The police and airport bomb squads we supply want a small tracked bomb disposal robot for aircraft and train aisles, where their big machines don't fit. It needs an arm with a claw, and cameras so the operator can work it by radio from behind cover. The console is a separate job. Plan on 60 robots a year.

The aisles set the width: 430 mm, no more. It should turn round on the spot on a 1.2 m square landing, climb 40 degree stairs and do at least 6 km/h on the flat. It has to take 8 kg off the floor 0.8 m ahead of its tracks. It also has to handle 8 kg half a metre to either side of its centreline, because in an aisle the thing is usually under a seat. Packages run up to 120 mm across. If the power goes, neither the load nor the arm may drop. Two people lift it into a van, so 68 kg with batteries. I want two hours of mixed work on a charge, at 24 V like the rest of their kit. It will be out in the rain and it will get driven into kerbs. There must be a stop button on the robot that works even if the electronics have hung. Their accessories bolt on with M6 nuts for 25-series T-slot profile, so give them somewhere to go.

Aim for 40,000 euros a robot in parts and labour. We're a small machining and sheet-metal shop. There's tooling money for one mould in the whole product, and nobody here is certified to weld.

## Design

**What the brief turns into**

- Stairs: I size for 76 kg, my weight estimate, plus 8 kg. 84 × 9.81 × sin 40° = 530 N, or 265 N a track.
- Kerb: 4 kN on one wheel, about five times the robot's weight.
- Arm: 8 kg at full stretch ahead, although the brief asks for less.

**1. Spending 430 mm of width**

Two 70 mm belts, 355 mm apart at their centres, leave 285 mm between them. The hull takes 240 mm over its side plates, with 22.5 mm from each plate to its belt. Inside are 220 mm, enough for a 181 mm battery block laid across.

Gearmotors directly on the drive axles would be simplest, but two 174 mm motors end to end need 348 mm. So they lie across the hull, one below the axle line and one above, and each drives its axle by a 13:19 roller chain. At the 45 N·m track peak the chain pulls 45 / 0.0289 = 1.6 kN.

**2. Long enough for stairs, short enough to turn**

The axles stand 660 mm apart. On a 40° stair with 190 mm risers the nosings are 296 mm apart, so the flat run spans two pitches. Over the cleats the tracks are 920 mm long, and their corners sweep a 1,016 mm circle.

A pivot turn at 0.6 friction needs 0.6 × 746 × 0.66 / 4 = 74 N·m. Tracks 355 mm apart supply that with 208 N each, or 24 N·m at the 114.6 mm pitch radius. The drive gives 18 × 19/13 × 0.97 = 25.5 N·m continuously. Axles 750 mm apart would ask 27 N·m.

**3. The one mould goes to the belt**

The belt is natural rubber cured round a bought aramid cord carcass. Its inner lugs engage pockets in the drive wheel. Turned acetal horns, screwed through every second cleat, run beside the wheels and rollers and keep the belt on. The cleats end square, because bevels would bare the horn screws. Every other mechanical piece is machined, cut, folded or bought, which suits 60 a year.

The three lower rollers stand 160 mm apart against a 60 mm cleat pitch, so no two meet a cleat together. The idler sits on a slide with a jack screw.

The drive wheel is dished over its outer bearing. A 4 kN blow then loads that bearing with 4 × 57.5 / 36 = 6.4 kN, against 12.5 kN static. The 20 mm axle sees 4,000 × 21.5 / 785 = 110 MPa, and stainless 303 yields at 190 MPa or more.

**4. A hull without welds**

Two 10 mm side plates, pocketed to a 2.5 mm floor, are screwed to a folded 3 mm belly, two bulkheads and an 8 mm deck. Joints are set in sealant. Two 25-series rails run along the deck above the side plates and take the squads' M6 nuts. Their own screw heads lie below the slot floor, so nuts slide past.

**5. The arm turns because the robot can't**

In an aisle the robot has no room for its 1,016 mm circle, so a fixed arm could not reach under a seat. The arm stands on a turret 248 mm ahead of centre. A turret amidships would lose those 248 mm ahead.

Shoulder to grip is about 436 + 445 + 339 = 1,220 mm. The turret's crossed roller bearing carries 1,254 N·m static, against 260 N·m peak at the shoulder.

**6. Joints to hold 8 kg at 1.2 m**

| Joint | 8 kg asks | Drive gives | Left for the arm's own weight |
|---|---|---|---|
| Shoulder | 96 N·m | 2 × 161 × 0.68 = 219 N·m, rated at 215 | 119 N·m |
| Elbow | 62 N·m | 115 N·m | 53 N·m |
| Wrist | 27 N·m | 43 N·m | 16 N·m |

The shoulder's remainder would only just carry a 20 kg arm with its centre of gravity 0.6 m out, 118 N·m. Both figures are guesses, so the arm's own moment at all three joints must be worked out before release.

A spur train loses at the shoulder: 0.1 mm of play at 45 mm radius becomes 2.7 mm at the claw. I use strain wave sets. They are bought as bare components and run in our own milled housings, because complete actuators would strain the cost aim.

An elbow motor down at the shoulder, with a chain up the arm, would save only 0.48 × 9.81 × 0.30 = 1.4 N·m and expose the chain. Instead the elbow and wrist motors lie inside the 50 mm wide arm tubes. A 15:1 worm set turns each drive through the right angle into its strain wave set. Cables pass through an 11 mm bore in each of these two joints.

**7. A claw that keeps hold**

A Tr 10 × 2 screw draws a two-sided rack between two finger gears. 180 N at each tip is 35 N·m a finger, so the screw pulls 2 × 35 / 0.018 = 3.9 kN. Its lead angle of 4° is below the friction angle at 0.15, so it holds unpowered. On a thin handle, two pads at 180 N need a friction of only 0.22 to hold 8 kg.

The grip motor drives through the middle of the roll bearing and follows the roll motor by encoder, so the claw rolls endlessly without a slip ring.

**8. Power, stop and sight**

Two 12 V, 20 Ah sealed lead blocks give 480 Wh. Lithium would be several kilograms lighter, but a pack rated for these currents costs more. The blocks weigh 12 kg and lift out as one pack for charging in the open.

Stairs with a load draw 57 A, so the drive has a 60 A breaker behind an 80 A pack fuse. The stop button's line is the only supply of the drive contactor, the arm relay and the track brakes. No processor is needed to drop them.

A zoom camera pans and tilts on a mast behind, a second looks along the forearm, and two more face forward and back for driving. Turret and mast head carry their leads through slip rings.

**Making**

- Side plates, deck and track guides: routed from plate.
- Arm joint housings, shoulder hub, drums and palm: milled 6061. Castings would need tooling we don't have.
- Belly, sheet covers, trays and finger plates: laser cut, folded where needed.
- Arm tubes and rails: sawn from stock profile. The tube ends are milled inside to fit their spigots.
- Axles, rollers, mast base and mast collar: turned. Gears: hobbed; the steel ones are hardened.
- Bought: motors, reducer and worm sets, bearings, chains, slip rings, encoders, radio, cameras and batteries. The worm shafts are ordered to our drawing.

**Assembly and service**

1. Screw the hull together; fit axles, motors and chains.
2. Fit wheels, rollers and guides, work the belts on, screw their horns in place, jack the idlers out and torque their clamps through the wheel webs.
3. Fit the electronics tray and hull wiring.
4. Build turret and shoulder on the deck, each drum taking its bearing on the bench first. Close the hull and add the rails.
5. Add lower arm, elbow, forearm, wrist and claw, threading cables at each joint.
6. Fit mast, camera head and battery pack; zero the encoders.

Driver boards in the arm come out on their covers. Side windows reach the hull boards' plugs. Four screws and two screwed keepers hold the battery hatch.

**Check against the brief**

- Width 430 mm: met as drawn. The tracks measure 425 mm when the belts run true, and with the turret ahead the wrist camera shelf ends 200 mm off centre. The horns leave each belt 2 mm of sideways play at the wheels, so the tracks can reach 355 + 70 + 2 × 2 = 429 mm; 75 mm belts would reach 434 mm. The last millimetre has to cover moulding and horn wear, whose tolerances are still to be set, so the width is to be measured with both belts pushed outward, on each new robot and at each service, and worn horns are changed. The mast camera's hood ends 72 mm ahead of its tilt axis and swings to 212.5 mm off centre when the camera looks down to the left; 10 mm more would take it to 220 mm, 5 mm over.
- 1.2 m landing: room met, 1,016 mm with lower arm, forearm and claw all straight up; a forearm held out ahead would overhang the landing. The turn itself is to be tested, as it takes 24 of the 25.5 N·m at an assumed friction of 0.6.
- 40° stairs: to be tested. They ask 30.4 N·m a track with a load, above the 25.5 continuous and below the 45 peak. The breaker runs at 95% before the tracks' own drag is counted. That drag, the heating of motors and breaker over a long flight, and tipping on the slope must all be worked out first. A 21-tooth axle sprocket, if the hull has room for it, would give 28.2 N·m continuously, draw 52 A and still reach 6.3 km/h. If the breaker trips, the track brakes' separate supply would hold them open. So the main board closes them when the track controller falls silent or reports a supply over 3 V off the board's own, and only the operator can open them again.
- 6 km/h: met, 6.9 at rated load.
- 8 kg from the floor, 0.8 m ahead: geometry met, 0.97 m; the lift isn't shown until the arm's own moments are known. Estimated tipping margin at full reach is 18°, to be tested.
- 8 kg half a metre to the side: to be tested with 8 kg; the guard against heavier loads is missed. The controller allows an estimated 650 mm near the floor and 550 mm raised, on level ground. At full side reach the robot would tip, and only this limit prevents it. The limit assumes 8 kg and doesn't protect against heavier loads. Strain gauges at the foot of the lower arm must measure the real load moment, and the controller must limit lift, reach and slew by it. Still to be worked out are the gauges' places, their amplifier and leads, and how to take the arm's own moment out of the reading in every pose.
- 120 mm package: opening met, 132 mm at the pads' narrow end. At 120 mm each pad leans about 22° outward, so the grip on flat sides is to be tested; if it slips, the pads must swivel on their fingers.
- No drop without power: brakes on every arm joint and a self-holding grip screw; to be tested loaded.
- 68 kg: missed, estimated 76. With the pack out, about 64 kg remain to lift. Taking 8 kg out of the hull instead would cost about 8 × 0.178 / (8 + 20 / 2) = 0.08 m of side reach with a 20 kg arm, and the raised load has only 0.05 m to spare. Question to the buyer: may the pack be carried separately, if hand latches replace the hatch's screws and keepers?
- Two hours: to be tested; 480 Wh allows 240 W on average at best, and nearer 180 W, as lead blocks give about a quarter less when emptied in two hours. A power budget for the mixed work has to show whether that is enough, or larger blocks are needed.
- 24 V, M6 accessory nuts, independent stop: met.
- Radio working and pictures: to be tested.
- Rain: seals, gaskets and vents are fitted; to be tested.
- Kerbs: drive axle and bearing hold by calculation; the whole running gear is to be tested.
- 40,000 euros: not costed; parts must be priced and labour hours estimated before the design is released. Component reducers, lead blocks and stock profiles serve it.
- One mould, no welding: met.

Other trade-offs:

- The mast rises only 60 mm.
- The skid clears the floor by 41 mm.
- The lower arm would meet the deck box when leaning back, so the controller stops the shoulder at 85°.
- Screw friction at the elbow output passes an estimated 180 N·m against a 170 peak; four coiled pins back it up, and alone would shear only at over twice that peak.
- The turret bridge's posts have pilots only 1.4 mm long and rely on their shoulders and screws to stay square.

**Too heavy for two, too easy to overload**

The model below still has the screwed hatch, and no gauges. Both hold up release: the gauges wait for their design, and the hatch for the buyer's answer. The arm's own moments and the costing hold it up too.

design.py (build123d, millimetres) builds the pieces and their assembly, and ends with product, the parts list, where each made piece names the folder of its shop programs. Its other words: bodies: what moves as one, the first standing still; joins: how the copies of a body hold; joints: a tree, each at 0 in the pose drawn; stops: copies that meet at the end of a range; couples: gears, screws, belts and cables; order: each copy with the way it comes from, and how far; show: about six seconds of the product at work; yearly: how many are made in a year; spec: the ratings, loads, sizes and flows of such a product; drives: what moves each axis; tools: tool points with their payload; harnesses: wires and cables with their ends, holds and runs, cut to length; tolerances: datums, sizes and fits that matter, by piece. Part 1 of 6:

FILE: design.py
"""Tracked bomb disposal robot: two belts, a turret arm with a claw, and a camera mast."""
import math
from contextlib import contextmanager
from functools import cache, partial
from types import SimpleNamespace

from build123d import *


# ---- Hull. x to the right, y forward, z up from the floor.
DECK_TOP, DECK_UNDER = 230, 222
DECK_HALF_W, HULL_HALF_L = 127.5, 375
SIDE_IN, SIDE_OUT, POCKET_DEPTH = 110, 120, 7.5
SIDE_MID = (SIDE_IN + SIDE_OUT) / 2
SHEET, FLOOR, RAMP = 3, 48, 57  # belly thickness, its inner level, its 45 degree corners
END = HULL_HALF_L - SHEET
BELLY_SCREWS_Y, END_SCREWS_Z = (-290, -175, -55, 55, 175, 290), (180, 205)
BULKHEAD_Y, BULKHEAD_T, BULKHEAD_SCREWS_Z = (-185.5, -14.5), 8, (60, 132)
RAIL, RAIL_SLOT, RAIL_CORE, RAIL_REAR, RAIL_FRONT = 25, 6.5, 10, -360, 320  # 25-series T-slot profile for M6 nuts
RAIL_TOP, RAIL_SUNK = DECK_TOP + RAIL, 12  # the screws' heads lie under the slot's floor, so that slot nuts pass over them
RAIL_SCREWS_Y = [-348 + 108 * k for k in range(7)]
NOSE_BAR_Y, NOSE_BAR_SCREWS = 360, [(-90, 0), (0, 0), (90, 0)]
HATCH_Y, HATCH_W, HATCH_L, WELL_W, WELL_L = -100, 201, 188, 189, 163  # battery hatch, and a well that takes blocks 2 mm over size
HATCH_SCREWS_X, HATCH_BOSS = (-80, 0, 80), 9
HATCH_SCREWS = [(x, BULKHEAD_Y[0]) for x in HATCH_SCREWS_X] + [(HATCH_SCREWS_X[0], BULKHEAD_Y[1])]
KEEPER_SCREWS, CATCH_SCREWS = [(8 + 11 * k, 1) for k in range(4)], [(84, 2), (84, 20)]
EARTH_SCREW = (73, 39)
PAYLOAD_SCREWS = [(x, y) for x in (42, 84) for y in (-60, -165)]
GRIP_BAR_SCREWS = [(-44, -158), (2, -158)]
POSTS, FAIRLEAD_TOP, POST_D, POST_H = [(-29, -68), (9, -68)], 264, 36, 26
FAIRLEAD_SCREWS = [(-38, -79), (-10, -79)]
BOX_OUTLINE = [(-90, 32, 3), (-6, 32, 3), (-6, 112, 6), (-48, 139, 6), (-90, 112, 6)]
BOX_TOP, BOX_SCREWS, BOX_WAY = 275, [(-84, 72), (-12, 72), (-48, 130)], (-52, 88)
BOX_SOCKET, PORT, PORT_SCREW_PITCH = (-68, 254), (-34, 252), 22
ANTENNA, ANTENNA_SEAT, ANTENNA_TOP, ANTENNA_D, ANTENNA_SCREW_PITCH, ANTENNA_SHEET = (158, -290), 335, 565, 27, 30, 4
PANEL_Z, PANEL_HOLE = 160, 22.3  # IEC 60947-5-1 22 mm panel holes
STOP_X, KEY_X, SPEAKER_X = -52, 48, -62
VENT_M, VENTS = 32, {"+Y": (62, 130), "-Y": (0, 200)}  # IEC 62485-2: a low inlet and a high outlet in opposite walls, 4.9 cm2 each
SKID_Y, SKID_L, SKID_T = -232, 60, 4  # under the lower track motor
HANDLE_Z, HANDLE_PITCH, HANDLE_D, HANDLE_CLEAR = 200, 160, 25, 50  # MIL-STD-1472 grip and room for the hand
WINDOW, WINDOW_L, WINDOW_H, WINDOW_LAND = (75, 144.5), 130, 50, 5  # service windows to the boards' plugs, clear of rollers and guide
FOAM_T, FOAM_ROOM = 3, 2  # the gaskets are squeezed by a third when their covers meet metal

# ---- Running gear
TRACK_X, TRACK_W, AXLE_Y, AXLE_Z = 177.5, 70, 330, 130  # 429 over the belts when their play at the wheels is pushed outward
CLEAT_PITCH, CLEATS, CLEAT_H, CLEAT_FOOT, CLEAT_TOP = 60, 34, 12, 38, 26
WHEEL_R, WHEEL_W, WHEEL_DISH, BELT_T, COGS, LUG_H, LUG_W = 111, 30, 12, 7, 24, 6, 14
CARCASS_W, CARCASS_T, PITCH_R = 38, 1.5, (CLEAT_PITCH * CLEATS / 2 - 2 * AXLE_Y) / math.pi  # the cords lie on the pitch line, between the horns
HORN_X, HORN_H, HORN_NECK, HORN_SINK, HORN_BITE = 26, 18, 8, 12.2, 0.4  # the screw seats on the horn's neck, with the rubber nipped between them
HORN_HEAD, HORN_HOLE = BELT_T + CLEAT_H - 0.5 - HORN_BITE, HORN_NECK - 0.3
WHEEL_IN, WHEEL_OUT = TRACK_X - WHEEL_W / 2, TRACK_X + WHEEL_W / 2
ROLLER_D, ROLLER_W, ROLLERS_Y, GUIDE_Y, GUIDE_Z, FRAME_X = 92, 31, (-160, 0, 160), (-100, 100), 200, 194  # no two rollers meet a cleat together
ROLLER_IN, ROLLER_Z, STUB_D = TRACK_X - ROLLER_W / 2, AXLE_Z - WHEEL_R + ROLLER_D / 2, 15
STUBS = [(y, ROLLER_Z) for y in ROLLERS_Y] + [(y, GUIDE_Z) for y in GUIDE_Y]
RECESS_X, AXLE_FLANGE_X, AXLE_PCD, IDLER_PCD, SLEEVE_L = 113, 126, 66, 58, 9.5
AXLE_RELIEF = 0.3  # the axle housing seats on its flange alone: its spigot ends short of the recess's floor
HUB_IN, HUB_OUT = WHEEL_IN + WHEEL_DISH, WHEEL_OUT + 8  # the drive wheel is dished over its outer bearing
OUTER_BEARING_X = HUB_IN - SLEEVE_L - 18  # a kerb blow of 4 kN on the wheel puts 6.4 kN on this bearing
CHAIN_PITCH, CHAIN_LINKS, CHAIN_CENTRES, MOTOR_TEETH, AXLE_TEETH = 9.525, 38, 104.4, 13, 19  # ISO 606 06B-1
SPROCKET_W, MOTOR_X, MOTOR_PLATE_T, MOTOR_PCD = 22, 68, 8, 52
SPROCKET_X = RECESS_X - SLEEVE_L - SPROCKET_W
MOTOR_DIP, AXLE_CLOCK = {1: 20.2, -1: 27.3}, {1: 0, -1: -45}  # degrees, right and left: the cans clear the belly by 6, each other and the deck by 4
MOTOR_POSTS = [(32, 30), (32, -24), (-42, -24), (-46, 19)]
TAIL_D, TAIL_CLAMP_T, TAIL_SCREWS, TAIL_PINCH, TAIL_JAW = 70, 12, [(-39, -19), (-39, 19)], -52.5, 10  # a clamp on the far side plate carries each motor's tail
CHAIN_TAKE_UP = (-1, 3.6)  # the motor slides in slots: slack to join the chain, and 2% of wear
SLIDER_L, SLIDER_H, SLIDER_SEAT, SLIDER_X, SLIDER_WEB, SLIDER_NOSE = 100, 60, 118, 133, 6, 22
SLIDER_BOSS_D, SLIDER_BOSS_X, IDLER_SPIGOT = 38, 156, 24  # a kerb blow of 4 kN presses the socket's edge with 45 MPa
SLIDER_CLAMPS = [(-62, -15), (-62, 15)]  # a straight key reaches both through one hole of the idler's web
JACK_Y, JACK_SCREW_PITCH, JACK_OUT = 234, 26, 8.5

# ---- Electrics in the hull
BATTERY_L, BATTERY_W, BATTERY_H, POLE_X, POLE_Y, POLE_Z = 181, 77, 167, 79, 15, 155  # 12 V 20 Ah block
PACK_T, STRAP_T, LUG_T, LINK_T = 1.5, 1.8, 1.2, 2  # the pack's tray and straps, a ring terminal under its nut, the copper links
PACK_INSIDE, PACK_WALL, PACK_EAR = 184, 125, (8, 20)  # the ear passes a notch in the deck one way round only
PACK_RELIEF = 14  # the tray ends short of the track motors' leads
STEP_X, STUD_Y = 66, BATTERY_W - POLE_Y  # the blocks' terminal step; their studs stand at the pack's corners
SOCKET_AT, SOCKET_L, SOCKET_W, SOCKET_H, SOCKET_PINS, SOCKET_TAIL = (2, -9), 16, 25, 12, 12.5, 7  # the AS150 socket: its plug draws out short of the plus stud
LINK_W, LINK_RISE, LINK_BENDS = 12, 2.5, (11, 23)  # the plus link is cranked, and carries the socket clear of the rear block
DRIVE_AMPS, BOARD_AMPS, PACK_FUSE_AMPS = 60, 10, 80  # the breakers of track controller and main board, and the fuse ahead of both
PACK_AMPS = DRIVE_AMPS + BOARD_AMPS
FUSE_PITCH, FUSE_BASE, TAB_T, BUFFER_T = 30, 2.5, 0.8, 4  # ISO 8820-5 fuse on its holder, the tabs of fuse and diode, the pack's buffers
TRAY_Z, TRAY_T, TRAY_FEET = 60, 4, [(-92, 22), (-92, 235), (92, 22), (92, 202)]
TRAY_TOP = TRAY_Z + TRAY_T
STANDOFF, PCB_T = 6, 1.6
MAIN_BOARD, MAIN_L, MAIN_W = (-44, 132), 110, 80
DRIVER_L, DRIVER_W, HULL_DRIVER = 100, 40, (-44, 203)
CONTROLLER, CONTACTOR, FUSE, RADIO, COAX_GLAND = (-20, 40), (50, 160), (78, 84), (-25, -325), (84, -345)

# ---- Turret and shoulder
TURRET_Y, TURRET_ANGLE, DISC_D, DISC_UNDER, DISC_TOP = 248, -5, 194, 231.5, 243
RING_D, RING_BORE, RING_W, RING_PCD_IN, RING_PCD_OUT = 120, 55, 15, 65, 105
RING_TOP, TURRET_SEAL = DECK_UNDER + 1.5, (80, 95, 5)  # a recess in the deck centres the ring
RING_Z = RING_TOP - RING_W
TURRET_MODULE, TURRET_TEETH, TURRET_PINION_TEETH, TURRET_GEAR_Z = 1.5, 90, 18, 193
TURRET_CENTRES = TURRET_MODULE * (TURRET_TEETH + TURRET_PINION_TEETH) / 2
BRIDGE_Z, BRIDGE_T, BRIDGE_POSTS, PILOT_D, PILOT_L = 178, 6, [(88, 42), (88, -42), (-70, 42), (-70, -42)], 13, 1.5
PILOT_FLOAT = 0.5  # in the deck, a round seat places the bridge and a slot clocks it; the other two pilots stand free
BRIDGE_DROP = DECK_UNDER - BRIDGE_Z - BRIDGE_T
SHOULDER_RISE, DRUM_R, DRUM_LEFT, DRUM_RIGHT, DRUM_GAP, DRUM_LID = 70, 60, -70, 78, 27, 8
SHOULDER_Z = DISC_TOP + SHOULDER_RISE
DRUM_SCREWS = [(x, y) for x in (-54, -41, 41, 62) for y in (-35, 35)]
DRUM_DOWELS = [(x, y) for x in (-41, 41) for y in (-20, 20)]
DOWEL_ZONE = 0.02  # the position tolerance of their holes: each piece's are reamed in one set-up, and gauged
TRUNNION_D, TRUNNION_SEAT, TRUNNION_W = 90, 106, 8
SPLINE_X, SPLINE_W, SPLINE_D, SPLINE_PCD, CUP_X, CUP_PCD, CUP_BOSS = 53, 14, 110, 100, 29.2, 40, 6.8  # strain wave set, size 32
SPLINE_SCREWS, CUP_BORE, CUP_PILOT = 16, 26, 3
SHOULDER_MOTOR_TOP, SHOULDER_READER_Y = 125, -38
HUB_R, HUB_WALL_X, HUB_NECK, SHOULDER_MOTOR_SQUARE = 55, 14, 68, 42
DUCT_SCREWS = [(x, y) for x in (-19, 19) for y in (-42, -14, 14, 42)]

# ---- Arm. In each link's frame z runs along the link and x along its joint.
LOWER_ARM, FOREARM, FOREARM_DIP, FOREARM_OFFSET = 435, 445, 15, 10
FOREARM_Y, WRIST_Y = -30.5, -12  # the forearm's centre line and the wrist axis lie above the elbow axis
ARM_W, LOWER_ARM_D, FOREARM_D, ARM_WALL, SPIGOT = 50, 80, 60, 3, 30
SOCKET_WALL, SOCKET_R, SPIGOT_PLAY = 2.5, 5, 0.1  # the tubes' ends are milled to size inside, and butt on the spigots' shoulders
SPIGOT_ROWS, SPIGOT_SCREW_PITCH = (8, 20), 20
WORM_AT, WORM_D, WORM_RATIO = (-3, -25), 12.5, 15  # first stage of elbow and wrist: module 1.25, two starts, 30 teeth
WORM_LOW, WORM_HIGH, WORM_TAIL, MOTOR_FLANGE_PCD = -16, 30, 78, 42
INPUT_SEATS, SPLINE_SEAT, CABLE_TUBE, CABLE_WAY = (-23, -16), 7, (11, 13), (-13, 0.5)
INPUT_FLANGE_D, INPUT_FLANGE_T = 35, 1.5  # F6804: the housing lies between the two bearings' flanges, which take the wave generator's thrust both ways
JOINT_POCKET_X = -12  # the pockets under the cap end here, short of the worm wheel's grease chamber
ELBOW_AHEAD = 28  # the elbow axis stands ahead of the lower arm's centre line
BOX_BASE, CAP_X = -52, -50  # joint housing: its seat on the tube, the outside of its cap
RING_NIP, RETAINER_SCREWS = 0.25, 8  # an output bearing's outer ring stands proud of its seat, so that the retainer bears on it alone
CABLE_ROOM, TIE_SINK = 8, 3  # the cable way in a cheek, and the seat of its tie mount
ROOT_FROM, ROOT_TO = 92, 118
LOWER_BAY_Z, FOREARM_BAY_Z, BAY_L, BAY_W = 186, 212, 104, 44  # driver bays in the tubes
READER_Y, READER_SCREW_PITCH = -25.5, 14  # an air gap of 0.5 to the ring
MOUNT_Z, MOUNT_X, MOUNT_PCD, SPINDLE_D, SHELF_UP, SHELF_T = 305, 56, 46, 12, 78, 6  # wrist camera mount
SHELF_SCREWS, CAMERA_BOX_SCREWS = [(88, 0), (106, 0)], [(x, z) for x in (70, 152) for z in (20, 73)]
CAMERA_BOX_X, CAMERA_BOX_W, CAMERA_BOX_H, CAMERA_BOX_REAR, CAMERA_BOX_FRONT = 111, 96, 54, -10, 80
KNOB_X, TOOL_UP, AIM_RANGE = 130, -38, (-75, 10)
ARM_GLAND, ARM_VENT, ARM_STUDS = (16, 184), (-12, 232), [(13, 192), (13, 280)]  # the breather, and two blanked accessory holes on the lower arm's back


def joint_box(**sizes):
    """A joint's sizes, with the stations along its axis that follow from its strain wave set and its output bearing."""
    box = SimpleNamespace(**sizes)
    box.r = box.ring_d / 2 + 4
    box.sleeve_x = SPLINE_SEAT + box.spline_w + box.spline_m + 0.5
    box.ring_x = box.sleeve_x + 3
    box.retainer_x = box.ring_x + box.ring_w
    box.retainer_t = box.ring_w / 2
    box.retainer_pcd = box.ring_d + 6.6
    box.face_x = box.retainer_x - RING_NIP
    box.cheek_x = box.retainer_x + box.retainer_t + 0.5
    box.cup_x = SPLINE_SEAT + box.cup_l
    box.web_x = box.outer_x - CABLE_ROOM
    box.clamp_x = box.web_x - 0.8 - box.boss_screw
    return box


# Strain wave sets of sizes 25 and 20 in crossed roller bearings
ELBOW_BOX = joint_box(name="Elbow", ratio=160, rear=-ELBOW_AHEAD - LOWER_ARM_D / 2, tube=LOWER_ARM_D, spline_d=85, spline_w=10, spline_pcd=75, spline_m=4,
                      cup_d=63.5, cup_l=31.8, boss_d=40, boss_bore=20, boss_t=6, boss_pcd=30, boss_m=6, boss_screw=16, pin_d=4, pin_pcd=34,
                      bearing="SX011814", ring_bore=70, ring_d=90, ring_w=10, cheek_r=42, outer_x=55, tie=(-24, 66))
WRIST_BOX = joint_box(name="Wrist", ratio=100, rear=FOREARM_Y - WRIST_Y - FOREARM_D / 2, tube=FOREARM_D, spline_d=70, spline_w=7.5, spline_pcd=62, spline_m=3,
                      cup_d=50.8, cup_l=28.8, boss_d=32, boss_bore=16, boss_t=5, boss_pcd=24, boss_m=5, boss_screw=16, pin_d=3, pin_pcd=27,
                      bearing="RA6008", ring_bore=60, ring_d=76, ring_w=8, cheek_r=37, outer_x=51, tie=(-22, 54))

# ---- Hand, from the wrist axis
HAND_HALF, HAND_FRONT, HAND_TOP, HAND_PLATE, HAND_BLOCK, HAND_BEARING, HAND_END = 31, -60, 67, 156, 161, 175, 185
HAND_SCREWS = [(x, y) for x in (-24.5, 24.5) for y in (24.5, -24.5, -53)]
HAND_CHEEK_SCREWS = [(y, z) for y in (-40, 10) for z in (111, 122)]
ROLL_TEETH, ROLL_PINION_TEETH, ROLL_GEAR_PCD, HAND_MOTOR_PCD = 52, 24, 22, 26  # module 1
ROLL_PILOT = 30.05  # the roll gear's seat on the palm, ground after hardening
ROLL_Y = -(ROLL_TEETH + ROLL_PINION_TEETH) / 2
GRIP_MODULE, GRIP_TEETH, SECTOR_W, SECTOR_PIN_R = 2, 18, 12, 10
RACK_X, RACK_L, RACK_FLOOR, NUT_D, SCREW_D, SCREW_LEAD = 12, 20, 3, 15, 10, 2  # ISO 2904 Tr 10 x 2 in a rack with teeth on both sides
NUT_SINK = 1.4  # both mouths of the nut are countersunk past the thread's root
PIVOT_X, PIVOT_Z, PALM_FLOOR, PALM_END, PALM_HALF = RACK_X + GRIP_MODULE * GRIP_TEETH / 2, 214, 193.5, 229, 20
RACK_Z = PIVOT_Z - math.pi * GRIP_MODULE / 2
PIVOT_BORE, SECTOR_PIN = 8.05, 4  # for ISO 2338 and ISO 8752 pins
FINGER_T, TIP_T, TIP_FACE, TIP_END, PAD_T, GRIP_RANGE = 6, 4, -16, 194, 3, (-3.5, 24.5)
FINGER_SPACERS, TIP_SCREWS = [(33, 28), (23, 78)], [(-9, 133), (4, 133)]  # from the pivot

# ---- Mast and head. The head's frame stands on the floor under the mast.
MAST, PAN_ANGLE, TILT_ANGLE = (-SIDE_MID, -300), 11, 8
FOOT_T, FOOT_SCREW_PITCH, SOCKET_D, SOCKET_TOP, SOCKET_PCD, SOCKET_GLAND_Z, SOCKET_KNOB_Z = 8, 72, 52, 372, 38, 284, 356
MAST_D, MAST_FROM, MAST_TO, POLE_D, POLE_FROM, POLE_TO = 35, 312, 500, 30, 430, 608
COLLAR_FROM, COLLAR_TO, COLLAR_D, COLLAR_KNOB_Z, COLLAR_SCREW_Z, POLE_SCREWS_Z = 470, 534, 44, 517, 494, (553, 582)
MAST_WALL, POLE_WALL = 2, 2.5
DOG_Z, DOG_TRAVEL, DOG_GROOVE = 508, 60, 1.5  # a set screw in the collar runs in a closed groove and keeps the upper mast captive
MAST_TIE_Z = 540  # a cable tie through the spigot's nose keeps any pull off the slip ring
MAST_DRAIN = 5.5  # rain that passes the collar runs out into the rail's slot
FOOT_LEG = (52, -20)  # takes a sideways push on the mast into the deck
LUG_SCREW_Z, LUG_TOP, LUG_HOLE = 562, 583, (29, 0)
PAN_UNDER, PAN_TOP, YOKE_TOP, PAN_TEETH, PAN_GEAR_Z = 615, 645, 651, 50, 633  # the gears, module 1
HEAD_LEFT, HEAD_RIGHT, HEAD_HALF_D, CHEEK_LEFT, CHEEK_RIGHT, CHEEK_HALF_D, CHEEK_TOP, TILT_Z = -86, 81, 30, -56, 35, 25, 756, 732
YOKE_SCREWS = [(x, y) for x in (-33, 25) for y in (-25, 25)]
CHEEK_SCREWS = [(x, y) for x in (-70, 70) for y in (-12, 12)]
CHEEK_COVER_SCREWS = [(y, z) for y in (-20, 20) for z in (657, 690)] + [(0, 752)]
PAN_LEFT, PAN_WING = -40, (-62, 631)  # the pan case steps out under the left cheek
CHEEK_STUDS = [(65, 721), (65, 734)]  # blanked accessory holes in the right cheek's back
PAN_COVER_SCREWS, WIRE_COVER_SCREWS = [(x, 637) for x in (-47, -16, 11, 38)], [(-30, -14), (-30, 14), (24, -14), (24, 14)]
CAMERA_X, CAMERA_HALF, CAMERA_REAR, CAMERA_FRONT, CAMERA_BORE = -21, 33, -42, 50, 56
HOOD_REAR, HOOD_FRONT, HOOD_SCREWS = -52, 72, [(CAMERA_X + x, y) for x in (-26, 26) for y in (-20, 28)]  # swings to 212.5 off the robot's centre
ZOOM_SCREWS_BACK = (10, 28)  # from the camera's front face to its two mounting holes
PAN_RING_Z, PAN_RING_D, PAN_RING_L, SPIGOT_TOP = 618, 12.5, 19.5, 648
TILT_RANGE, TILT_STOP_R, TILT_STOP_AT = (-45, 90), 17, 135  # a pin in the cheek runs in an arc of the camera case
TILT_MOTOR_SCREWS = [(y, z) for y in (-9, 9) for z in (9, -24)]

# ---- Standard parts
PITCH = {2.5: 0.45, 3: 0.5, 4: 0.7, 5: 0.8, 6: 1, 8: 1.25, 12: 1.5, 16: 1.5, 22: 1.5, 32: 1.5}
CLEAR = {2.5: 2.9, 3: 3.4, 4: 4.5, 5: 5.5, 6: 6.6, 8: 9}
TIGHT, SNUG = 0.02, 0.01  # N7 seats for outer rings and k5 for inner rings, each against a shoulder; seals, bushes and spring pins are sold oversize
KEYWAY = {20: {"w": 6.06, "to": 12.8}}  # DIN 6885, by bore
COUNTERBORE = {3: 6.5, 4: 7.8, 5: 9.5, 6: 11}
CAP_HEAD = {2.5: 4.5, 3: 5.5, 4: 7, 5: 8.5, 6: 10, 8: 13}


# ================================================================ Sketches and features
CUT = Mode.SUBTRACT


def spot(axis, s, u=0, v=0):
    """The point at station s on an axis; u and v are its other two coordinates, in the order x, y, z."""
    return Vector({"X": (s, u, v), "Y": (u, s, v), "Z": (u, v, s)}[axis[-1]])


def way(side):
    return spot(side, -1 if side[0] == "-" else 1)


def facing(side, s, u=0, v=0):
    """A place on the face that looks toward side, with its z pointing out of that face."""
    return Location(Plane(spot(side, s, u, v), x_dir=spot(side, 0, 1), z_dir=way(side)))


def polar(r, angle, at=(0, 0)):
    return at[0] + r * math.cos(math.radians(angle)), at[1] + r * math.sin(math.radians(angle))


def ring(pcd, count, start=0, at=(0, 0)):
    return [polar(pcd / 2, start + 360 * k / count, at) for k in range(count)]


def grid(du, dv, at=(0, 0)):
    return sorted({(at[0] + i * du / 2, at[1] + j * dv / 2) for i in (-1, 1) for j in (-1, 1)})


def shifted(points, by):
    return [(u + by[0], v + by[1]) for u, v in points]


def outline(*corners):
    """A polygon; a corner's third number is its radius."""
    twice_area = sum(a[0] * b[1] - b[0] * a[1] for a, b in zip(corners, corners[1:] + corners[:1]))
    with BuildSketch() as sketch:
        Polygon(*[c[:2] for c in corners[::1 if twice_area > 0 else -1]], align=None)
        for u, v, r in (c for c in corners if len(c) > 2 and c[2]):
            fillet(sketch.vertices().sort_by_distance((u, v, 0))[0], r)
    return sketch.sketch


def rect(u0, u1, v0, v1, r=0):
    return outline((u0, v0, r), (u1, v0, r), (u1, v1, r), (u0, v1, r))


def circles(d, *points):
    with BuildSketch() as sketch:
        with Locations(*(points or [(0, 0)])):
            Circle(d / 2)
    return sketch.sketch


def slot(a, b, width):
    with BuildSketch() as sketch:
        SlotCenterPoint(((a[0] + b[0]) / 2, (a[1] + b[1]) / 2), b, width)
    return sketch.sketch


def hexagon(across_flats):
    return outline(*ring(across_flats / math.cos(math.pi / 6), 6))


def lobe(r, *corners):
    """A circle about the origin, drawn out along two tangents to corners that run anticlockwise."""
    def touch(c, sense):
        return polar(r, math.degrees(math.atan2(c[1], c[0]) + sense * math.acos(r / math.hypot(c[0], c[1]))))
    with BuildSketch() as sketch:
        Circle(r)
        add(outline((0, 0), touch(corners[0], -1), *corners, touch(corners[-1], 1)))
    return sketch.sketch


def pad(sketch, axis, a, b, mode=Mode.ADD):
    """Extrudes a sketch between two stations on an axis."""
    plane = {"X": Plane.YZ.offset(min(a, b)), "Y": Plane.XZ.offset(-min(a, b)), "Z": Plane.XY.offset(min(a, b))}[axis]
    extrude(plane * sketch, amount=abs(b - a), dir=way(axis), mode=mode)


def pocket(sketch, axis, a, b):
    pad(sketch, axis, a, b, CUT)


def turned(*profile, mode=Mode.ADD):
    """Revolves a closed profile of (diameter, z) about z."""
    revolve(Plane.XZ * outline(*[(c[0] / 2, *c[1:]) for c in profile]), Axis.Z, mode=mode)


def stepped(start, *steps, lead=0.5, mode=Mode.ADD):
    """A shaft, or with CUT a bore, of steps (diameter, z where it ends), with a lead-in at both ends."""
    edge = 2 * lead if mode == CUT else -2 * lead
    stations = [start + lead] + [z for _, z in steps[:-1]] + [steps[-1][1] - lead]
    body = [(d, z) for k, (d, _) in enumerate(steps) for z in stations[k:k + 2]]
    if lead:
        body = [(steps[0][0] + edge, start), *body, (steps[-1][0] + edge, steps[-1][1])]
    turned((0, start), *body, (0, steps[-1][1]), mode=mode)


def drill(side, s, points, d, depth):
    pocket(circles(d, *points), side[-1], s, s + (depth if side[0] == "-" else -depth))


def bore_seat(side, s, d, depth, at=(0, 0)):
    """A seat with a lead-in of 0.5."""
    drill(side, s, [at], d, depth)
    with Locations(facing(side, s, *at)):
        Cone(d / 2, d / 2 + 0.5, 0.5, align=(Align.CENTER, Align.CENTER, Align.MAX), mode=CUT)


def tap(side, s, points, m, depth, through=False):
    """Tapped holes; a blind one is drilled two pitches deeper."""
    drill(side, s, points, m, depth)
    if not through:
        drill(side, s, points, m - PITCH[m], depth + 2 * PITCH[m])


def counterbore(side, s, points, m, depth, sunk):
    drill(side, s, points, CLEAR[m], depth)
    drill(side, s, points, COUNTERBORE[m], sunk)


def countersink(side, s, points, m, depth):
    """For ISO 10642 heads."""
    with Locations(*[facing(side, s, *p) for p in points]):
        Cylinder(CLEAR[m] / 2, depth, align=(Align.CENTER, Align.CENTER, Align.MAX), mode=CUT)
        Cone(0, 1.12 * m, 1.12 * m, align=(Align.CENTER, Align.CENTER, Align.MAX), mode=CUT)


def keyway(bore, z0, z1):
    pocket(rect(0, KEYWAY[bore]["to"], -KEYWAY[bore]["w"] / 2, KEYWAY[bore]["w"] / 2), "Z", z0, z1)


def rim(part, side):
    """The outer edges of the end face toward side."""
    return part.faces().filter_by(GeomType.PLANE).sort_by(Axis((0, 0, 0), way(side)))[-1].outer_wire().edges()


def folded(line, t, r):
    """The section of a sheet t thick that lies left of a line, with inside bend radius r."""
    points = [Vector(p) for p in line]
    runs = [(b - a).normalized() for a, b in zip(points, points[1:])]
    near, far = [], []
    for p, a, b in zip(points, runs[:1] + runs, runs + runs[-1:]):
        turn, q = a.cross(b).Z, p + Vector(-a.Y - b.Y, a.X + b.X) * (t / (1 + a.dot(b)))
        radii = (0, 0) if abs(turn) < 1e-6 else (r + t, r) if turn > 0 else (r, r + t)
        near.append((p.X, p.Y, radii[0]))
        far.append((q.X, q.Y, radii[1]))
    return outline(*near, *far[::-1])


def backlash(module):
    return 0.06 * module


def gear_outline(module, teeth, play):
    """Involute teeth of 20 degrees, the first on +x."""
    pitch, pressure = module * teeth / 2, math.radians(20)
    base, root, tip = pitch * math.cos(pressure), pitch - 1.25 * module, pitch + module

    def half(r):
        roll = math.acos(min(base / r, 1))
        return math.degrees((math.pi * module / 2 - play) / (2 * pitch) + math.tan(pressure) - pressure - math.tan(roll) + roll)
    low = max(base, root)
    with BuildSketch() as sketch:
        with BuildLine():
            for k in range(teeth):
                mid = 360 * k / teeth
                for sense in (-1, 1):
                    ThreePointArc(*[polar(r, mid + sense * half(r)) for r in (low, (low + tip) / 2, tip)])
                    if low > root:
                        Line(polar(root, mid + sense * half(low)), polar(low, mid + sense * half(low)))
                Line(polar(tip, mid - half(tip)), polar(tip, mid + half(tip)))
                Line(polar(root, mid + half(low)), polar(root, mid + 360 / teeth - half(low)))
        make_face()
    return sketch.sketch


def cut_teeth(module, teeth, z0, z1):
    """Hobs a blank between z0 and z1."""
    pocket(circles(module * (teeth + 4)) - gear_outline(module, teeth, backlash(module)), "Z", z0, z1)


def thread_gap(height):
    """Width of a trapezoidal thread's groove, that far from the pitch line toward its mouth."""
    return 0.525 * SCREW_LEAD + 2 * height * math.tan(math.radians(15))


THREAD_DEPTH = SCREW_LEAD / 4 + 0.25  # from the pitch line to the root


def cut_thread(z0, z1, inside=False):
    """One right-hand start; the screw's groove crosses +x at z = 0, the nut's half a lead on."""
    mid, sense = SCREW_D / 2 - SCREW_LEAD / 4, -1 if inside else 1
    half = [(mid + sense * h, thread_gap(h) / 2) for h in (-THREAD_DEPTH, THREAD_DEPTH)]
    groove = Plane.XZ * outline(*half, *[(r, -z) for r, z in half[::-1]])
    turn = Solid.sweep(groove.face(), Wire([Edge.make_helix(SCREW_LEAD, SCREW_LEAD, mid)]), is_frenet=True)
    for k in range(math.floor(z0 / SCREW_LEAD), math.ceil(z1 / SCREW_LEAD)):
        add(Pos(0, 0, (k + inside / 2) * SCREW_LEAD) * turn, mode=CUT)


# ================================================================ Bill of materials
PIECES, MAKERS = {}, {}
ALU, HARD_ALU, SHEET_ALU, PROFILE_ALU = "aluminium 6061-T6", "aluminium 7075-T6", "aluminium 5052-H32", "aluminium 6063-T6"
STAINLESS, ALLOY_STEEL, BRONZE, ACETAL = "stainless steel 303", "alloy steel 42CrMo4", "phosphor bronze", "acetal (POM)"
BLACK, GREY, BRIGHT, PLASTIC, RUBBER = "#19191c anodised", "#4a4a4c anodised", "aluminium", "black plastic", "black rubber"


def title(make):
    return make.__name__[5:].replace("_", " ").capitalize()


def made(material=ALU, finish=BLACK, **more):
    """Enters make_<piece> as a piece that the shop makes."""
    def enter(make):
        MAKERS[title(make)], PIECES[title(make)] = make, {"folder": make.__name__[5:], "material": material, "finish": finish, **more}
        return make
    return enter


def buy(name, what, make, **more):
    MAKERS[name], PIECES[name] = make, {"bought": what, **more}
    return name


def bought(what, finish, grams, material="steel", **more):
    """Enters make_<piece> as a unit that is sold as such."""
    def enter(make):
        buy(title(make), what, make, finish=finish, grams=grams, material=material, **more)
        return make
    return enter


def threads(side, s, points, m, depth, male=False, pitch=None):
    return [{"male": male, "d": m, "pitch": pitch or PITCH[m], "from": spot(side, s, *p), "to": spot(side, s, *p) - way(side) * depth} for p in points]


CENTRE = [(0, 0)]


# ================================================================ Standard parts
def make_screw(kind, m, length):
    with BuildPart() as part:
        tip = [(0, -length), (0.8 * m, -length), (m, 0.1 * m - length)]
        if kind == "Cap":
            top = m
            turned(*tip, (m, 0), (CAP_HEAD[m], 0), (CAP_HEAD[m], 0.9 * m), (CAP_HEAD[m] - 0.2 * m, m), (0, m))
        elif kind == "Button":
            top = 0.55 * m
            turned(*tip, (m, 0), (1.9 * m, 0), (1.9 * m, 0.1 * m), (1.25 * m, top, 0.55 * m), (0, top))
        elif kind == "Sunk":
            top = 0
            turned(*tip, (m, -0.62 * m), (2.24 * m, 0), (0, 0))
        else:
            top = 0
            turned(*tip, (m, 0), (0, 0))
        pocket(hexagon({"Cap": 0.8, "Set": 0.5}.get(kind, 0.6) * m), "Z", top - 0.4 * m, top)
    return part.part


def screw(kind, m, length, finish="stainless steel"):
    standard = {"Cap": "ISO4762", "Button": "ISO7380", "Sunk": "ISO10642", "Set": "ISO4026"}[kind]
    return buy(f"{kind} screw M{m}x{length}", f"{standard} M{m}x{length}", partial(make_screw, kind, m, length), finish=finish)


def high_tensile_screw(m, length):
    return buy(f"High-tensile screw M{m}x{length}", f"ISO4762 M{m}x{length} 12.9", partial(make_screw, "Cap", m, length), finish="blackened steel")


def sealing_screw(m, length):
    return buy(f"Sealing screw M{m}x{length}", f"button head sealing screw M{m}x{length}, seal under its head", partial(make_screw, "Button", m, length),
               finish="stainless steel", material="stainless steel", threads=threads("+Z", 0, CENTRE, m, length, True))


def make_sleeve(bore, d, length):
    with BuildPart() as part:
        turned((bore, 0), (d, 0), (d, length), (bore, length))
    return part.part


def make_nut(m, across_flats, height):
    with BuildPart() as part:
        pad(hexagon(across_flats), "Z", 0, height)
        Hole(m / 2)
    return part.part


def lock_nut(m):
    return buy(f"Lock nut M{m}", f"ISO10511 M{m}", partial(make_nut, m, *{4: (7, 5), 5: (8, 6.2)}[m]))


def panel_nut(m):
    return buy(f"Panel nut M{m}", f"panel nut M{m}x1.5", partial(make_nut, m, m + 4, 4), finish="nickel", material="brass", threads=threads("+Z", 4, CENTRE, m, 4))


def large_washer(m, d, t):
    return buy(f"Large washer M{m}", f"large washer {m + 0.3} x {d} x {t}", partial(make_sleeve, m + 0.3, d, t), finish="stainless steel", material="stainless steel")


def spacer(m, d, length):
    return buy(f"Spacer M{m}x{length:g}", f"aluminium spacer sleeve {CLEAR[m]} x {d} x {length:g}", partial(make_sleeve, CLEAR[m], d, length), finish=BRIGHT, material="aluminium")


def bearing_spacer(length):
    return buy(f"Bearing spacer {STUB_D}x{length:g}", f"bearing spacer ring {STUB_D} x 19 x {length:g}", partial(make_sleeve, STUB_D + 0.1, 19, length), finish=BRIGHT, material="aluminium")


def make_circlip(groove, d, t):
    with BuildPart() as part:
        turned((groove, 0), (d, 0), (d, t), (groove, t))
        pocket(rect(0, d, -1.5, 1.5), "Z", 0, t)
    return part.part


def circlip(shaft):
    groove, d, t = {15: (14.3, 19, 1), 20: (19, 23.6, 1.2)}[shaft]
    return buy(f"Circlip {shaft}", f"external circlip DIN 471 {shaft} x {t}", partial(make_circlip, groove, d, t), finish="blackened steel", material="spring steel", flexible=True)


def snap_ring(shaft):
    return buy(f"Snap ring {shaft}", f"snap ring for shafts SW {shaft} x 1.5", partial(make_circlip, shaft - 1.8, shaft + 3, 1.5), finish="blackened steel", material="spring steel", flexible=True)


def make_key(w, h, length):
    with BuildPart() as part:
        pad(slot((0, (w - length) / 2), (0, (length - w) / 2), w), "X", 0, h)
    return part.part


def key(w, h, length):
    return buy(f"Key {w}x{h}x{length}", f"parallel key DIN 6885 A {w} x {h} x {length}", partial(make_key, w, h, length), finish="steel", material="steel C45")


def make_dowel(d, length):
    with BuildPart() as part:
        stepped(0, (d, length))
    return part.part


def dowel(d, length):
    return buy(f"Dowel {d}x{length}", f"ISO2338 {d}x{length}", partial(make_dowel, d, length))


def make_coiled_pin(d, length):
    with BuildPart() as part:
        stepped(0, (d, length), lead=0.3)
        Hole(0.25 * d)
    return part.part


def coiled_pin(d, length):
    return buy(f"Coiled pin {d}x{length}", f"coiled spring pin, heavy duty, ISO 8748 {d} x {length}", partial(make_coiled_pin, d, length), finish="blackened steel", material="spring steel")


def spring_pin(d, length):
    return buy(f"Spring pin {d}x{length}", f"slotted spring pin ISO 8752 {d} x {length}", partial(make_sleeve, 0.6 * d, d, length), finish="stainless steel", material="stainless steel")


def seal(bore, d, width):
    return buy(f"Shaft seal {bore}x{d}", f"shaft seal {bore} x {d} x {width} NBR", partial(make_sleeve, bore, d, width), finish=RUBBER, material="rubber NBR")


def make_bush(bore, flange, length):
    with BuildPart() as part:
        turned((bore, 1), (flange, 1), (flange, 0), (bore + 2, 0), (bore + 2, 1 - length), (bore, 1 - length))
    return part.part


def bush(bore, flange, length):
    return buy(f"Flanged bush {bore}", f"flanged composite bush {bore} x {bore + 2} x {length}", partial(make_bush, bore, flange, length), finish="bronze", material="bronze")


BEARINGS = {  # what is bought, bore, where the rings part, outside, width, and the flange if there is one
    "6204": ("sealed deep groove ball bearing 6204-2RS, 20 x 47 x 14, 6.5 kN static", 20, 28.6, 47, 14),
    "6804": ("sealed deep groove ball bearing 6804-2RS, 20 x 32 x 7, 2.3 kN static", 20, 23.8, 32, 7),
    "F6804": ("shielded flanged ball bearing F6804-ZZ, 20 x 32 x 7, flange 35 x 1.5, 2.3 kN static", 20, 23.8, 32, 7, INPUT_FLANGE_D, INPUT_FLANGE_T),
    "6802": ("sealed deep groove ball bearing 6802-2RS, 15 x 24 x 5, 1.1 kN static", 15, 17.9, 24, 5),
    "6902": ("BEARING 6902", 15, 19.2, 28, 7),
    "6902-2RS": ("sealed deep groove ball bearing 6902-2RS, 15 x 28 x 7, 2.2 kN static", 15, 19.2, 28, 7),
    "4204-2RS": ("sealed double row ball bearing 4204-2RS, 20 x 47 x 18, 12.5 kN static", 20, 28.6, 47, 18),
    "688": ("BEARING 688", 8, 10.6, 16, 5), "697": ("deep groove ball bearing 697, 7 x 17 x 5", 7, 10.4, 17, 5),
    "SX011814": ("sealed crossed roller bearing 70 x 90 x 10, static moment 900 N m", ELBOW_BOX.ring_bore, 79.5, ELBOW_BOX.ring_d, ELBOW_BOX.ring_w),
    "RA6008": ("sealed crossed roller bearing 60 x 76 x 8, static moment 290 N m", WRIST_BOX.ring_bore, 67.5, WRIST_BOX.ring_d, WRIST_BOX.ring_w),
    "RB3010": ("sealed crossed roller bearing 30 x 55 x 10", 30, 41.5, 55, 10),
    "K09008": ("sealed thin section four-point bearing 90 x 106 x 8", TRUNNION_D, 97, TRUNNION_SEAT, TRUNNION_W)}


def make_flanged_ring(bore, d, width, flange_d, flange_t):
    with BuildPart() as part:
        turned((bore, 0), (d, 0), (d, width - flange_t), (flange_d, width - flange_t), (flange_d, width), (bore, width))
    return part.part


def bearing(size):
    what, bore, part, d, width, *flange = BEARINGS[size]
    more = {} if what.startswith("BEARING") else {"finish": "steel", "material": "bearing steel"}
    return (buy(f"Bearing {size} inner ring", what, partial(make_sleeve, bore, part, width), **more),
            buy(f"Bearing {size} outer ring", what, partial(make_flanged_ring if flange else make_sleeve, part + 0.2, d, width, *flange), **more))


def make_gearmotor(d, length, boss, pcd, m, shaft, flange):
    """Gearbox and motor behind the face z = 0."""
    with BuildPart() as part:
        turned((0, -length), (d - 3, -length), (d - 1, 1 - length), (d - 1, -0.45 * length), (d, -0.45 * length), (d, 0), (boss, 0), (boss, 2), (0, 2))
        if flange:
            pad(rect(-18, 18, -18, 18, 2), "Z", -flange, 0)
        drill("+Z", 0, ring(pcd, 4, 45), CLEAR[m] if flange else m, flange or 2 * m)
        drill("+Z", 2, CENTRE, 1.2 * shaft + 0.1, 12)
    return part.part


def make_gearmotor_shaft(shaft, reach):
    with BuildPart() as part:
        pad(circles(1.2 * shaft), "Z", -10, 2.5)
        pad(hexagon(shaft - 0.1), "Z", 2.5, reach)
    return part.part


def gearmotor(name, rating, grams, d, length, boss, pcd, m, shaft, reach, flange=0, kind="planetary gear motor"):
    what = f"{kind} {d} mm, 24 V, {rating}, {shaft} mm hexagon shaft"
    buy(name, what, partial(make_gearmotor, d, length, boss, pcd, m, shaft, flange), finish="zinc steel", material="steel", grams=grams,
        threads=[] if flange else threads("+Z", 0, ring(pcd, 4, 45), m, 2 * m))
    buy(name + " shaft", what, partial(make_gearmotor_shaft, shaft, reach), finish="steel", material="steel C45", grams=round(shaft * shaft * reach / 80))
    return dict(d=d, length=length, boss=boss, pcd=pcd, m=m, shaft=shaft)


TURRET_MOTOR = gearmotor("Turret motor", "17 rpm, 12 N m, 2 A, spring-applied brake that holds 25 N m", 1100, 52, 126, 26, 40, 5, 10, 36)
ELBOW_MOTOR = gearmotor("Elbow motor", "5400 rpm, 0.14 N m, 4 A, spring-applied brake of 0.2 N m", 480, 35, 100, 16, MOTOR_FLANGE_PCD, 3, 4, 10, flange=4, kind="DC motor")
WRIST_MOTOR = gearmotor("Wrist motor", "5000 rpm, 0.08 N m, 2.2 A, spring-applied brake of 0.1 N m", 320, 30, 90, 16, MOTOR_FLANGE_PCD, 3, 4, 10, flange=4, kind="DC motor")
HAND_MOTOR = gearmotor("Claw motor", "40 rpm, 4.5 N m, 1.5 A, quadrature encoder 3.3 V, spring-applied brake that holds 8 N m", 310, 32, 84, 16, HAND_MOTOR_PCD, 3, 6, 15)
PAN_MOTOR = gearmotor("Pan motor", "8 rpm, 1 N m, 0.2 A", 95, 22, 56, 12, 17, 2.5, 4, 16)


@bought("cable gland M12 x 1.5, clamps 3 to 4.6 mm", "nickel", 14, "brass", threads=threads("+Z", 0, CENTRE, 12, 8, True))
def make_gland():
    with BuildPart() as part:
        turned((0, -8), (12, -8), (12, 5.5), (16.6, 5.5), (16.6, 16), (12, 22), (0, 22))
        pad(hexagon(15), "Z", 0, 3.5)
        Hole(2.3)
    return part.part


# ================================================================ Hull
HULL_LINE = [(END, DECK_UNDER), (END, FLOOR + RAMP), (END - RAMP, FLOOR), (RAMP - END, FLOOR), (-END, FLOOR + RAMP), (-END, DECK_UNDER)]
BEND_R = 4
GUIDE_SCREWS = grid(203, 100, (0, HATCH_Y))
SLIDER_SCREWS = shifted(SLIDER_CLAMPS, (AXLE_Y, AXLE_Z))
SKID_SCREWS = grid(2 * SIDE_MID, SKID_L / 2, (0, SKID_Y))


def motor_centre(sense):
    return polar(CHAIN_CENTRES, -MOTOR_DIP[sense], (-AXLE_Y, AXLE_Z))


def about_motor(sense, points):
    """The right motor lies below the axle; the left one, turned over, above."""
    return [(y, AXLE_Z + sense * (z - AXLE_Z)) for y, z in shifted(points, motor_centre(sense))]


WINDOW_SCREWS = [(WINDOW[0] + y, WINDOW[1] + sense * (WINDOW_H / 2 + 9)) for y in (-54, 0, 54) for sense in (-1, 1)] + grid(WINDOW_L + 18, 0, WINDOW)
SIDE_POCKETS = [(-174, -26, 82, 186), (-134, -32, 64, 110), (-355, -292, 174, 206), (162, 278, 166, 206), (292, 355, 166, 206), (186, 278, 64, 94), (162, 218, 82, 190), (16, 134, 64, 103)]
MOTOR_POCKETS = {1: [(-288, -194, 134, 206), (-260, -213, 66, 160)], -1: [(-284, -194, 64, 126), (-264, -217, 100, 204)]}


def window_outline(margin=0):
    y, z = WINDOW
    return rect(y - WINDOW_L / 2 - margin, y + WINDOW_L / 2 + margin, z - WINDOW_H / 2 - margin, z + WINDOW_H / 2 + margin, 8.5 + margin / 2)

def hull_side(sense):
    out, face = "+X" if sense > 0 else "-X", sense * SIDE_OUT
    with BuildPart() as part:
        pad(outline(HULL_LINE[0], *[(*p, BEND_R + 1) for p in HULL_LINE[1:-1]], HULL_LINE[-1]), "X", sense * SIDE_IN, face)
        for room in SIDE_POCKETS + MOTOR_POCKETS[sense]:  # lightening pockets
            pocket(rect(*room, 10.5), "X", face, face - sense * POCKET_DEPTH)
        pocket(window_outline(), "X", face, sense * SIDE_IN)
        pocket(window_outline(WINDOW_LAND), "X", face, face - sense * FOAM_ROOM)
        pocket(rect(AXLE_Y + SLIDER_NOSE - SLIDER_L - 8, AXLE_Y + SLIDER_NOSE + 8, AXLE_Z - SLIDER_H / 2, AXLE_Z + SLIDER_H / 2, 6.5), "X", face, sense * SLIDER_SEAT)
        bore_seat(out, face, 54, SIDE_OUT - RECESS_X, (-AXLE_Y, AXLE_Z))
        drill(out, face, [(-AXLE_Y, AXLE_Z)], 40, 10)
        tap(out, face, ring(AXLE_PCD, 4, 45, (-AXLE_Y, AXLE_Z)), 5, 10, True)
        tap(out, face, SLIDER_SCREWS, 8, 10, True)
        tap(out, face, WINDOW_SCREWS, 3, 7)
        tap(out, face, grid(0, JACK_SCREW_PITCH, (JACK_Y, AXLE_Z)), 6, 10, True)
        drill(out, face, STUBS, CLEAR[8], 10)
        for m, points in ((6, about_motor(sense, MOTOR_POSTS)), (5, about_motor(-sense, TAIL_SCREWS))):
            for y, z in points:
                pocket(slot(*[(y + shift, z) for shift in CHAIN_TAKE_UP], CLEAR[m]), "X", face, sense * SIDE_IN)
        drill(out, face, [(y, z) for y in BULKHEAD_Y for z in BULKHEAD_SCREWS_Z], CLEAR[4], 10)
        tap("+Z", DECK_UNDER, [(sense * SIDE_MID, y) for y in RAIL_SCREWS_Y], 4, 11)
        tap("-Z", FLOOR, [(sense * SIDE_MID, y) for y in BELLY_SCREWS_Y] + [p for p in SKID_SCREWS if p[0] * sense > 0], 5, 10.5)
        tap("+Y", END, [(sense * SIDE_MID, z) for z in END_SCREWS_Z], 5, 10.5)
        tap("-Y", -END, [(sense * SIDE_MID, z) for z in END_SCREWS_Z], 5, 10.5)
    return part.part


@made()
def make_right_side():
    return hull_side(1)


@made()
def make_left_side():
    return hull_side(-1)


@made(SHEET_ALU)
def make_window_cover():
    with BuildPart() as part:
        pad(window_outline(13), "X", 0, 2)
        drill("-X", 0, WINDOW_SCREWS, CLEAR[3], 2)
    return part.part


@made("foam", "black foam")
def make_window_gasket():  # closed-cell EPDM
    with BuildPart() as part:
        pad(window_outline(WINDOW_LAND - 0.3), "X", 0, FOAM_T)
        pocket(window_outline(), "X", 0, FOAM_T)
    return part.part


@made(SHEET_ALU)
def make_belly():
    with BuildPart() as part:
        pad(folded(HULL_LINE, SHEET, BEND_R), "X", -SIDE_OUT - 3, SIDE_OUT + 3)
        drill("+Z", FLOOR, [(x, y) for x in (-SIDE_MID, SIDE_MID) for y in BELLY_SCREWS_Y] + SKID_SCREWS, CLEAR[5], SHEET)
        drill("+Z", FLOOR, TRAY_FEET + GUIDE_SCREWS, CLEAR[4], SHEET)
        for side, s, devices in (("+Y", HULL_HALF_L, (0, SPEAKER_X)), ("-Y", -HULL_HALF_L, (0, STOP_X, KEY_X))):
            drill(side, s, [(x, z) for x in (-SIDE_MID, SIDE_MID) for z in END_SCREWS_Z], CLEAR[5], SHEET)
            drill(side, s, [(x, PANEL_Z) for x in devices], PANEL_HOLE, SHEET)
            drill(side, s, grid(HANDLE_PITCH, 0, (0, HANDLE_Z)), CLEAR[6], SHEET)
            drill(side, s, [VENTS[side]], VENT_M + 0.3, SHEET)
    return part.part


@made()
def make_motor_skid():  # takes a blow from below into the side plates
    with BuildPart() as part:
        pad(rect(-SIDE_OUT - 4, SIDE_OUT + 4, -SKID_L / 2, SKID_L / 2, 6), "Z", 0, SKID_T)
        chamfer(rim(part, "+Z"), 2.5)
        countersink("+Z", SKID_T, shifted(SKID_SCREWS, (0, -SKID_Y)), 5, SKID_T)
    return part.part


@bought("battery enclosure vent M32 x 1.5, gas-permeable PTFE membrane, bore 25, IP66", PLASTIC, 12, "PA6", threads=threads("+Z", 0, CENTRE, VENT_M, 10, True))
def make_hull_vent():
    with BuildPart() as part:
        turned((25, -10), (VENT_M, -10), (VENT_M, 0), (38, 0), (38, 13, 2), (0, 13), (0, 11), (25, 11))
        with PolarLocations(15, 8):
            with Locations((0, 0, 6.5)):
                Box(10, 8, 8, mode=CUT)
    return part.part


@made()
def make_deck():
    turret = (0, TURRET_Y)
    placing, beside, clocking, opposite = shifted(BRIDGE_POSTS, turret)
    with BuildPart() as part:
        pad(rect(-DECK_HALF_W, DECK_HALF_W, -HULL_HALF_L, HULL_HALF_L, 4), "Z", DECK_UNDER, DECK_TOP)
        pocket(hatch_outline(0.5, 2), "Z", DECK_TOP - SHEET - FOAM_ROOM, DECK_TOP)
        pad(circles(HATCH_BOSS, *HATCH_SCREWS), "Z", DECK_UNDER, DECK_TOP - SHEET)  # the hatch is screwed down on these
        pocket(well_outline(), "Z", DECK_UNDER, DECK_TOP)
        for room in ((-100, -4, -288, -203), (4, 100, -288, -203), (38, 100, -330, -296), (4, 100, 30, 174)):  # lightening pockets
            pocket(rect(*room, 10), "Z", DECK_UNDER, DECK_UNDER + 5)
        bore_seat("+Z", DECK_TOP, TURRET_SEAL[1], TURRET_SEAL[2], turret)
        drill("+Z", DECK_TOP, [turret], TURRET_SEAL[1] - 5, 8)
        drill("-Z", DECK_UNDER, [turret], RING_D, RING_TOP - DECK_UNDER)
        drill("-Z", DECK_UNDER, [placing], PILOT_D, PILOT_L)
        pocket(slot(*grid(2 * PILOT_FLOAT, 0, clocking), PILOT_D), "Z", DECK_UNDER, DECK_UNDER + PILOT_L)
        drill("-Z", DECK_UNDER, [beside, opposite], PILOT_D + 2 * PILOT_FLOAT, PILOT_L)
        drill("+Z", DECK_TOP, [BOX_WAY], 40, 8)
        tap("+Z", DECK_TOP, ring(RING_PCD_OUT, 8, 22.5, turret) + [(x, TURRET_Y + y) for x, y in BRIDGE_POSTS], 5, 8, True)
        drill("+Z", DECK_TOP, [(x, y) for x in (-SIDE_MID, SIDE_MID) for y in RAIL_SCREWS_Y] + BOX_SCREWS + HATCH_SCREWS, CLEAR[4], 8)
        tap("+Z", DECK_TOP, KEEPER_SCREWS + CATCH_SCREWS + [EARTH_SCREW] + [(x, NOSE_BAR_Y) for x, _ in NOSE_BAR_SCREWS] + grid(100, 50, RADIO), 4, 8, True)
        tap("+Z", DECK_TOP, [COAX_GLAND], 12, 8, True)
        tap("+Z", DECK_TOP, shifted([FOOT_LEG], MAST), 6, 8, True)
    return part.part


def hatch_outline(play=0, behind=0):
    """The recess is longer behind, where the hatch creeps as it is pressed down under its keepers."""
    return rect(-HATCH_W / 2 - play, HATCH_W / 2 + play, HATCH_Y - HATCH_L / 2 - play - behind, HATCH_Y + HATCH_L / 2 + play, 8 + play)


def well_outline():
    half, rear, front, r = WELL_W / 2, HATCH_Y - WELL_L / 2, HATCH_Y + WELL_L / 2, 2.2
    return outline((-half, rear, r), (half, rear, r), (half, front + 7, r), (half - 6, front + 7, r), (half - 6, front, r), (-half, front, r))


@made("foam", "black foam")
def make_hatch_gasket():  # closed-cell EPDM
    with BuildPart() as part:
        pad(hatch_outline(0.3), "Z", 0, FOAM_T)
        pocket(well_outline(), "Z", 0, FOAM_T)
        drill("-Z", 0, HATCH_SCREWS, HATCH_BOSS + 0.4, FOAM_T)
    return part.part


@made(SHEET_ALU)
def make_battery_hatch():
    with BuildPart() as part:
        pad(hatch_outline(), "Z", DECK_TOP - SHEET, DECK_TOP)
        drill("+Z", DECK_TOP, HATCH_SCREWS + PAYLOAD_SCREWS + GRIP_BAR_SCREWS + FAIRLEAD_SCREWS, CLEAR[4], SHEET)
    return part.part


@made("foam", "black foam")
def make_battery_pad():  # closed-cell EPDM
    with BuildPart() as part:
        pad(rect(-30, 30, -10, 10, 3), "Z", 0, 12)  # squeezed 28% by the hatch, the two hold the pack's weight, and still press on blocks 2 mm low
    return part.part


@made()
def make_payload_plate():
    with BuildPart() as part:
        pad(outline((18, -25, 3), (100, -25, 3), (100, -176, 3), (18, -176, 3), (18, -104, 3), (31, -96, 7), (31, -42, 7), (18, -36, 3)), "Z", DECK_TOP, DECK_TOP + 10)
        pocket(rect(37, 94, -156, -69, 8.5), "Z", DECK_TOP, DECK_TOP + 7)
        tap("-Z", DECK_TOP, PAYLOAD_SCREWS, 4, 6.2)
    return part.part


@made(finish=BRIGHT)
def make_hatch_grip():
    with BuildPart() as part:
        pad(rect(-56, 14, -166, -138, 3), "Z", DECK_TOP, DECK_TOP + 12)
        pocket(rect(-60, 20, -149, -130), "Z", DECK_TOP, DECK_TOP + 8)  # finger ledge
        tap("-Z", DECK_TOP, GRIP_BAR_SCREWS, 4, 7)
    return part.part


@made("stainless steel 304", "stainless steel")
def make_hatch_keeper():
    with BuildPart() as part:
        pad(rect(1, 48, -18, 8, 2), "Z", DECK_TOP, DECK_TOP + SHEET)
        drill("-Z", DECK_TOP, KEEPER_SCREWS, CLEAR[4], SHEET)
    return part.part


@made("stainless steel 304", "stainless steel")
def make_corner_keeper():
    with BuildPart() as part:
        pad(rect(73, 95, -20, 28, 3), "Z", DECK_TOP, DECK_TOP + SHEET)
        drill("-Z", DECK_TOP, CATCH_SCREWS, CLEAR[4], SHEET)
    return part.part
